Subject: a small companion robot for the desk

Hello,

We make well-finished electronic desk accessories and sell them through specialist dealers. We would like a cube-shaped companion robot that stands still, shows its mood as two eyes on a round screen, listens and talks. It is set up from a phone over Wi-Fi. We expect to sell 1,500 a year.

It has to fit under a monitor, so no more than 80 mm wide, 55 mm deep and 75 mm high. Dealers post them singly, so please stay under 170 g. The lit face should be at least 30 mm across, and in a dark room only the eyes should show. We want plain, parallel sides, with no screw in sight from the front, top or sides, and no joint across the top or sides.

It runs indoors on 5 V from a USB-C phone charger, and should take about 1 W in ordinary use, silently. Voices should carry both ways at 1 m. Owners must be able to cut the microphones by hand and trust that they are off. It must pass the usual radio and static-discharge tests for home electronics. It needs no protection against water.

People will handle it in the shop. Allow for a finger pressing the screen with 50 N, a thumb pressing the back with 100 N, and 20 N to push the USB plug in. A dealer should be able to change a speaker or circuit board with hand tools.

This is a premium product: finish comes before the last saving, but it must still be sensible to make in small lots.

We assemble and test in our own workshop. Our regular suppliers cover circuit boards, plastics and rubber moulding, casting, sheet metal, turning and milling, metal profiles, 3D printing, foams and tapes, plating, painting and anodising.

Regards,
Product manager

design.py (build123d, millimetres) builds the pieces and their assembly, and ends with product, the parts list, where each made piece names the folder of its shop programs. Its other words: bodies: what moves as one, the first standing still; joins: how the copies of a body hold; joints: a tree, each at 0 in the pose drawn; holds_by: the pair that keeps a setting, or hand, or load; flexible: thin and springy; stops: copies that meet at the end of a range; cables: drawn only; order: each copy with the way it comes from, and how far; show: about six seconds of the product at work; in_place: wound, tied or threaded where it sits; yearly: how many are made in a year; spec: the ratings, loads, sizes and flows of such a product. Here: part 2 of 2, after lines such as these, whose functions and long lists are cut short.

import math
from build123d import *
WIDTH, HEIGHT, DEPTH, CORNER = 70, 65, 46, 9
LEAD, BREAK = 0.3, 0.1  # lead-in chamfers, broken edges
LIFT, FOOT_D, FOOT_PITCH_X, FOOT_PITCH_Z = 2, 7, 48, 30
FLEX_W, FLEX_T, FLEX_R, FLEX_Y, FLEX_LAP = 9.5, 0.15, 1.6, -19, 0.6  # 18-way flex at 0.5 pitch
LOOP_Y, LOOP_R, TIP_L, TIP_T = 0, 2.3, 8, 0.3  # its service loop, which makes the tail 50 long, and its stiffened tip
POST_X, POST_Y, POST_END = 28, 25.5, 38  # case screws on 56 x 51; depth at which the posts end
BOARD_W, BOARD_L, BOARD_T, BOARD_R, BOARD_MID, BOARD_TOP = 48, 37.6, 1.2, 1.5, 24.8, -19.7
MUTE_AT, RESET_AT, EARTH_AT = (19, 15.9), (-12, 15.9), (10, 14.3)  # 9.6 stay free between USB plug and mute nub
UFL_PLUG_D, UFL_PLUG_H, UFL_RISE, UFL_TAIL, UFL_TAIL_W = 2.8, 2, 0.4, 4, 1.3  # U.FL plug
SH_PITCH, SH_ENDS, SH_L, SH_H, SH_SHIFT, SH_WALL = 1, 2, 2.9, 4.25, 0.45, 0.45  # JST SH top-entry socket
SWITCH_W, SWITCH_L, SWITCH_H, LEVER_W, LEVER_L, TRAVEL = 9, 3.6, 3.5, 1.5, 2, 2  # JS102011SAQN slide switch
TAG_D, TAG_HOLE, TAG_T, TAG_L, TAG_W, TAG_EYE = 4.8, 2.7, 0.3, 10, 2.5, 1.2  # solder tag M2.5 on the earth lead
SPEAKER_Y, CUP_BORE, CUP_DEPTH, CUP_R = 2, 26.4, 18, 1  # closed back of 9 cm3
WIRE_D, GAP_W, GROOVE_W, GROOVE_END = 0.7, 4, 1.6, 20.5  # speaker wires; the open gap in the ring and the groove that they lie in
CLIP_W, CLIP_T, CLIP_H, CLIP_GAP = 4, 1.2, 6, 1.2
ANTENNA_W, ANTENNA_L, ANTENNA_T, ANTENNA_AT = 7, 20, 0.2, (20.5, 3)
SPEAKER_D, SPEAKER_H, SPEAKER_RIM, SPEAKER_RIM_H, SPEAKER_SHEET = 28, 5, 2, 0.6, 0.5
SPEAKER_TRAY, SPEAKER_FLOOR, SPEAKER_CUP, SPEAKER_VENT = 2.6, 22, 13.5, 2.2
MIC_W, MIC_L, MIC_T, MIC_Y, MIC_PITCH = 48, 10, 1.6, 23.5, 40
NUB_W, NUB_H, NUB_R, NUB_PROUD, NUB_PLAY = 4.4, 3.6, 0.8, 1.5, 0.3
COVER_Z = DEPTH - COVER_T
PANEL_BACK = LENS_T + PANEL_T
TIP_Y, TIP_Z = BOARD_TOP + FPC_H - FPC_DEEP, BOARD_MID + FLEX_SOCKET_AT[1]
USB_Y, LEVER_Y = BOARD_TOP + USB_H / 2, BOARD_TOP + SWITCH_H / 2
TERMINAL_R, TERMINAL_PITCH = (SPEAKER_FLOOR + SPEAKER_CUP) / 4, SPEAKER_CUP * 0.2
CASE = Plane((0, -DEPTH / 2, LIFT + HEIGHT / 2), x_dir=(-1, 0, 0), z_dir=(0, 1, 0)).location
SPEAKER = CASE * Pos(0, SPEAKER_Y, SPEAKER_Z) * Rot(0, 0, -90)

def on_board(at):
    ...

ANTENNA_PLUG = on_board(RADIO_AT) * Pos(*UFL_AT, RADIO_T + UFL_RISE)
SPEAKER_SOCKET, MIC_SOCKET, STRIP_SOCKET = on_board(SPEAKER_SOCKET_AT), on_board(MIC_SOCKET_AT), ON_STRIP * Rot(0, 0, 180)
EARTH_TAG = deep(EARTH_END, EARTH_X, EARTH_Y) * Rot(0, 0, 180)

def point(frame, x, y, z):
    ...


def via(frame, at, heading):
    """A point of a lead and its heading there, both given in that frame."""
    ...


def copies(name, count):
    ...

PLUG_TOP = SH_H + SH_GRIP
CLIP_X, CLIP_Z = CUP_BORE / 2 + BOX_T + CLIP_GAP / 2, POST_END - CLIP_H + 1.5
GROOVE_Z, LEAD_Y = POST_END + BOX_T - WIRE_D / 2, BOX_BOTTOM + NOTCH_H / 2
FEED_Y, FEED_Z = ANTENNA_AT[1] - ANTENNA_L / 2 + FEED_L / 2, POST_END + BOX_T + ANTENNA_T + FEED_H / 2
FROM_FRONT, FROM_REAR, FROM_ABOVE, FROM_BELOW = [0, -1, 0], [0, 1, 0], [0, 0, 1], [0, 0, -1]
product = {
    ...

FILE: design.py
    "joins": [
        # Tapes, foams, mesh, antenna and feet hold by their own adhesive; nothing takes wet glue
        ["Lens-1", "Lens tape-1", "glue"], ["Lens tape-1", "Front plate-1", "glue"],
        ["Front plate-1", "Plate tape-1", "glue"], ["Plate tape-1", "Carrier-1", "glue"], ["Panel cushion-1", "Carrier-1", "glue"],
        *[[name, "Carrier-1", "press"] for name in copies("Insert", 4)],  # knurled, and melted in by heat
        *[[name, "Main board-1", "solder"] for name in ("Radio module-1", "USB socket-1", "Flex socket-1", "Mute switch-1", "Reset switch-1",
                                                      "Speaker socket-1", "Microphone socket-1")],
        ["Microphone socket-2", "Microphone board-1", "solder"],
        # The plugs come off by hand: JST SH holds by friction, U.FL by its snap ring, the flex by its socket's latch
        ["Speaker plug-1", "Speaker socket-1", "press"], ["Microphone plug-1", "Microphone socket-1", "press"],
        ["Microphone plug-2", "Microphone socket-2", "press"], ["Antenna plug-1", "Radio module-1", "press"], ["Panel flex-1", "Flex socket-1", "clamp"],
        # The gasket sticks to ring and speaker alike, and the cover presses it; peeling it off frees the speaker
        ["Speaker rim-1", "Speaker gasket-1", "glue"],
        *[[name, "Speaker box-1", "glue"] for name in ("Speaker gasket-1", "Gap seal-1", "Vent mesh-1", "Antenna-1")],
        *[[name, "Microphone board-1", "glue"] for name in copies("Microphone seal", 2)],
        *[[name, "Sleeve-1", "glue"] for name in copies("Foot", 4)],
    ],
    # No axis is driven: the screen alone moves the eyes. Only the mute slider moves, and the switch's detent holds it.
    "joints": [{"name": "mute", "type": "slide", "on": "case", "moves": "slider", "at": point(CASE, MUTE_AT[0] - TRAVEL / 2, LEVER_Y, COVER_Z),
                "axis": [-1, 0, 0], "range": [0, TRAVEL], "holds_by": ["Switch lever-1", "Mute switch-1"]}],
    "stops": [{"joint": "mute", "at": end, "between": ["Switch lever-1", "Mute switch-1"]} for end in (0, TRAVEL)],
    # VBUS   5 V from the USB-C socket, 1.5 A at most, through a resettable fuse and past a surge diode
    # +5V    amplifier 0.35 A at a loud peak; panel 0.08 A, through its flex; step-down converter 0.3 A
    # +3V3   from the converter, 2 A rated: radio module 0.36 A when it sends; panel logic and touch 0.01 A, through the flex
    # MIC    3.3 V, 2 mA, through the mute switch, which cuts and grounds it; it reaches the strip with clock and data in the four-core lead, pin to like pin
    # Speaker: class-D amplifier, 0.4 W into 8 ohm, by the red and black pair. Antenna: the module's U.FL jack, by the coaxial lead.
    # Ground reaches the sleeve by the green lead, from a plated hole in the board to a tinned tag, screwed on the bare end of the screw port.
    # Each lead has a service loop: speaker and antenna are plugged in with their box 25 back, the microphones with the cover 40 back.
    "cables": [
        # The course of the panel's flat flex, which is the piece Panel flex and no second lead
        {"d": FLEX_T, "finish": "#b86a14 plastic", "through": [
            via(CASE, (0, FLEX_Y + FLEX_R + 3 * FLEX_LAP, PANEL_BACK), (0, -1, 0)),
            via(CASE, (0, FLEX_Y + FLEX_R, PANEL_BACK + FLEX_T / 2), (0, -1, 0)),
            via(CASE, (0, FLEX_Y, PANEL_BACK + FLEX_T / 2 + FLEX_R), (0, 0, 1)),
            via(CASE, (0, FLEX_Y, TIP_Z - 2 * LOOP_R - FLEX_R), (0, 0, 1)),
            via(CASE, (0, FLEX_Y + FLEX_R, TIP_Z - 2 * LOOP_R), (0, 1, 0)),
            via(CASE, (0, LOOP_Y, TIP_Z - 2 * LOOP_R), (0, 1, 0)),
            via(CASE, (0, LOOP_Y + LOOP_R, TIP_Z - LOOP_R), (0, 0, 1)),
            via(CASE, (0, LOOP_Y, TIP_Z), (0, -1, 0)),
            via(CASE, (0, TIP_Y, TIP_Z), (0, -1, 0))]},
        *[{"d": WIRE_D, "finish": colour, "through": [
            via(SPEAKER, (s * TERMINAL_PITCH / 2, -TERMINAL_R, -SPEAKER_TRAY - SPEAKER_SHEET - 0.8), (0, 0, -1)),
            via(CASE, (-5.5, SPEAKER_Y - s, 31), (0, 0, -1)),
            via(CASE, (-8.5, SPEAKER_Y - s, 28), (-1, 0, 0)),
            via(CASE, (-11.5, SPEAKER_Y - s, 31), (0, 0, 1)),
            via(CASE, (-11.3, SPEAKER_Y - s * GROOVE_W / 4, 37), (0, 0, 1)),
            via(CASE, (-13.6, SPEAKER_Y - s * GROOVE_W / 4, GROOVE_Z + BREAK / 2), (-1, 0, 0)),
            via(CASE, (-17.2, SPEAKER_Y - s * GROOVE_W / 4, GROOVE_Z), (-1, 0, 0)),
            via(CASE, (-20.5, SPEAKER_Y - s * GROOVE_W / 4, 40.5), (-1, 0, 0.4)),
            via(CASE, (-23.8 + s * GROOVE_W / 4, -2, 41), (0, -1, 0)),
            via(CASE, (-ANTENNA_AT[0] + s * GROOVE_W / 4, -9.5, 41), (0, -1, 0)),
            via(CASE, (-ANTENNA_AT[0] + s * GROOVE_W / 4, LEAD_Y, POST_END), (0, 0, -1)),
            via(CASE, (-CLIP_X, SPEAKER_Y - CLIP_W, CLIP_Z + s * GROOVE_W / 4), (0, 1, 0)),
            via(CASE, (-CLIP_X, SPEAKER_Y + CLIP_W, CLIP_Z + s * GROOVE_W / 4), (0, 1, 0)),
            via(CASE, (-19 + s * SH_PITCH / 2, 22 + s * GROOVE_W / 4, 23), (0, 0, -1)),
            via(SPEAKER_SOCKET, (s * SH_PITCH / 2, SH_SHIFT, PLUG_TOP + 20), (0, 0, -1)),
            via(SPEAKER_SOCKET, (s * SH_PITCH / 2, SH_SHIFT, PLUG_TOP), (0, 0, -1))]}
          for s, colour in ((-1, "black rubber"), (1, "red rubber"))],
        *[{"d": 0.6, "finish": colour, "through": [
            via(STRIP_SOCKET, (k * SH_PITCH, SH_SHIFT, PLUG_TOP), (0, 0, 1)),
            via(CASE, (k, MIC_Y, 22), (0, 0, -1)),
            via(CASE, (k, MIC_Y - 4, 18), (0, -1, 0)),
            via(CASE, (2 + k, 6, 18), (0, -1, 0)),
            via(CASE, (3 + k, 3.5, 15.5), (0.2, 0, -1)),
            via(CASE, (4 + k, 6, 13), (0, 1, 0)),
            via(CASE, (9 + k, 22, 13), (0.2, 1, 0)),
            via(CASE, (10 + k, 24.5, 10.5), (0.3, 0, -1)),
            via(CASE, (11 + k, 22, 8), (0.1, -1, 0)),
            via(MIC_SOCKET, (k * SH_PITCH, SH_SHIFT, PLUG_TOP), (0, 0, -1))]}
          for k, colour in ((-1.5, "black rubber"), (-0.5, "yellow rubber"), (0.5, "white rubber"), (1.5, "red rubber"))],
        {"d": 0.8, "finish": "black rubber", "through": [
            via(CASE, (ANTENNA_AT[0], FEED_Y, FEED_Z), (0, -1, 0)),
            via(CASE, (ANTENNA_AT[0], -9.5, FEED_Z), (0, -1, 0)),
            via(CASE, (ANTENNA_AT[0], LEAD_Y, POST_END - 1), (0, 0, -1)),
            via(CASE, (CLIP_X, SPEAKER_Y - CLIP_W, CLIP_Z), (0, 1, 0)),
            via(CASE, (CLIP_X, SPEAKER_Y + CLIP_W, CLIP_Z), (0, 1, 0)),
            via(CASE, (20, 18, 26), (0.2, 0, -1)),
            via(CASE, (21.5, 10, 18), (0, -1, 0)),
            via(CASE, (21.5, -12.5, 18), (0, -1, 0)),
            via(ANTENNA_PLUG, (UFL_TAIL, 0, UFL_PLUG_H - UFL_TAIL_W / 2), (-1, 0, 0))]},
        {"d": 1, "finish": "green rubber", "through": [
            via(on_board(EARTH_AT), (0, 0, -BOARD_T), (0, 0, -1)),
            via(CASE, (EARTH_AT[0] - 3.5, -24.4, 39.1), (-1, 0, 0)),
            via(CASE, (-6, -22.5, 39.3), (-1, 0, 0)),
            via(CASE, (-9.3, -25.8, 39.8), (0, -1, 0.1)),
            via(CASE, (-6, -29, 40.3), (1, 0, 0)),
            via(EARTH_TAG, (TAG_L - TAG_W / 2, 0, TAG_T + 0.5), (-1, 0, 0))]},
    ],
    "order": [
        {"group": "main board", "steps": [
            {"put": ["Main board-1"]},
            {"put": ["Radio module-1", "USB socket-1", "Flex socket-1", "Reset switch-1", "Speaker socket-1", "Microphone socket-1"], "from": FROM_ABOVE, "travel": 10},
            {"put": ["Mute switch-1", "Switch lever-1"], "from": FROM_ABOVE, "travel": 10}]},
        {"group": "microphone strip", "steps": [
            {"put": ["Microphone board-1"]},
            {"put": ["Microphone socket-2", *copies("Grommet", 2)], "from": FROM_FRONT, "travel": 10},
            {"put": copies("Microphone seal", 2), "from": FROM_REAR, "travel": 10}]},
        {"group": "speaker box", "steps": [
            {"put": ["Speaker box-1"]},
            {"put": ["Vent mesh-1"], "from": FROM_FRONT, "travel": 10},
            # The speaker is bought with lead and plug; the lead drops into its groove as the speaker goes in
            {"put": ["Speaker basket-1", "Speaker cone-1", "Speaker rim-1", "Speaker terminals-1"], "from": FROM_REAR, "travel": 15},
            {"put": ["Gap seal-1"], "from": FROM_REAR, "travel": 15},
            {"put": ["Speaker gasket-1", "Antenna-1"], "from": FROM_REAR, "travel": 15}]},
        {"group": "core", "steps": [
            {"put": ["Carrier-1"]},
            {"put": copies("Insert", 4), "from": FROM_REAR, "travel": 10},
            {"put": ["@main board"], "from": FROM_ABOVE, "travel": 60},
            {"put": copies("Board screw", 4), "from": FROM_ABOVE, "travel": 60},
            {"put": ["Panel cushion-1", "Plate tape-1"], "from": FROM_FRONT, "travel": 10},
            {"put": ["Front plate-1"], "from": FROM_FRONT, "travel": 10},
            {"put": ["Lens tape-1"], "from": FROM_FRONT, "travel": 10},
            # With the screen held 12 before the face, its tail goes through the slot and is latched and tested; then the tape's split liner is pulled
            {"put": ["Panel flex-1"], "in_place": "threaded"},
            {"put": ["Lens-1", "Panel-1", "Left eye-1", "Right eye-1"], "from": FROM_FRONT, "travel": 20},
            # The plugs go in while the carrier is still open, with the speaker box held behind it on its leads
            {"put": ["Antenna plug-1", "Speaker plug-1", "Microphone plug-1"], "from": FROM_ABOVE, "travel": 60},
            {"put": ["@speaker box"], "from": FROM_REAR, "travel": 25},
            {"put": copies("Box screw", 2), "from": FROM_REAR, "travel": 15}]},
        {"group": "cover", "steps": [
            {"put": ["Rear cover-1"]},
            {"put": ["@microphone strip"], "from": FROM_FRONT, "travel": 10},
            {"put": copies("Strip screw", 2), "from": FROM_FRONT, "travel": 15},
            {"put": ["Microphone plug-2"], "from": FROM_FRONT, "travel": 10}]},
        {"put": ["Sleeve-1"]},
        {"put": ["@core"], "from": FROM_FRONT, "travel": 55},
        # The earth lead and its tag came in with the core, tucked between board and shelf; here the tag is laid on the screw port
        {"put": ["Earth tag-1"], "from": FROM_REAR, "travel": 10},
        {"put": ["Earth screw-1"], "from": FROM_REAR, "travel": 20},
        {"put": ["Mute slider-1"], "from": FROM_REAR, "travel": 10},
        {"put": ["@cover"], "from": FROM_REAR, "travel": 15},
        {"put": copies("Case screw", 4), "from": FROM_REAR, "travel": 20},
        {"put": copies("Foot", 4), "from": FROM_BELOW, "travel": 10},
    ],
    "show": [{"light": True, "seconds": 2}, {"move": {"mute": TRAVEL}, "seconds": 1}, {"light": False, "seconds": 0.3},
             {"light": True, "seconds": 0.7}, {"move": {"mute": 0}, "seconds": 1}, {"light": True, "seconds": 1}],
    "spec": {"size": [WIDTH, DEPTH + NUB_PROUD, HEIGHT + LIFT], "grams": 145, "volts": 5, "watts": 1,  # 3.7 W at a loud peak
             "loads": [{"on": "Lens-1", "newtons": 50, "way": FROM_REAR, "at": point(CASE, 0, 0, 0)},  # a finger
                       {"on": "Rear cover-1", "newtons": 100, "way": FROM_FRONT, "at": point(CASE, 0, SPEAKER_Y, DEPTH)},  # a thumb; the cover's ribs and rim bear on the sleeve
                       {"on": "USB socket-1", "newtons": 20, "way": FROM_FRONT}]},  # USB Type-C, greatest force to plug in
}
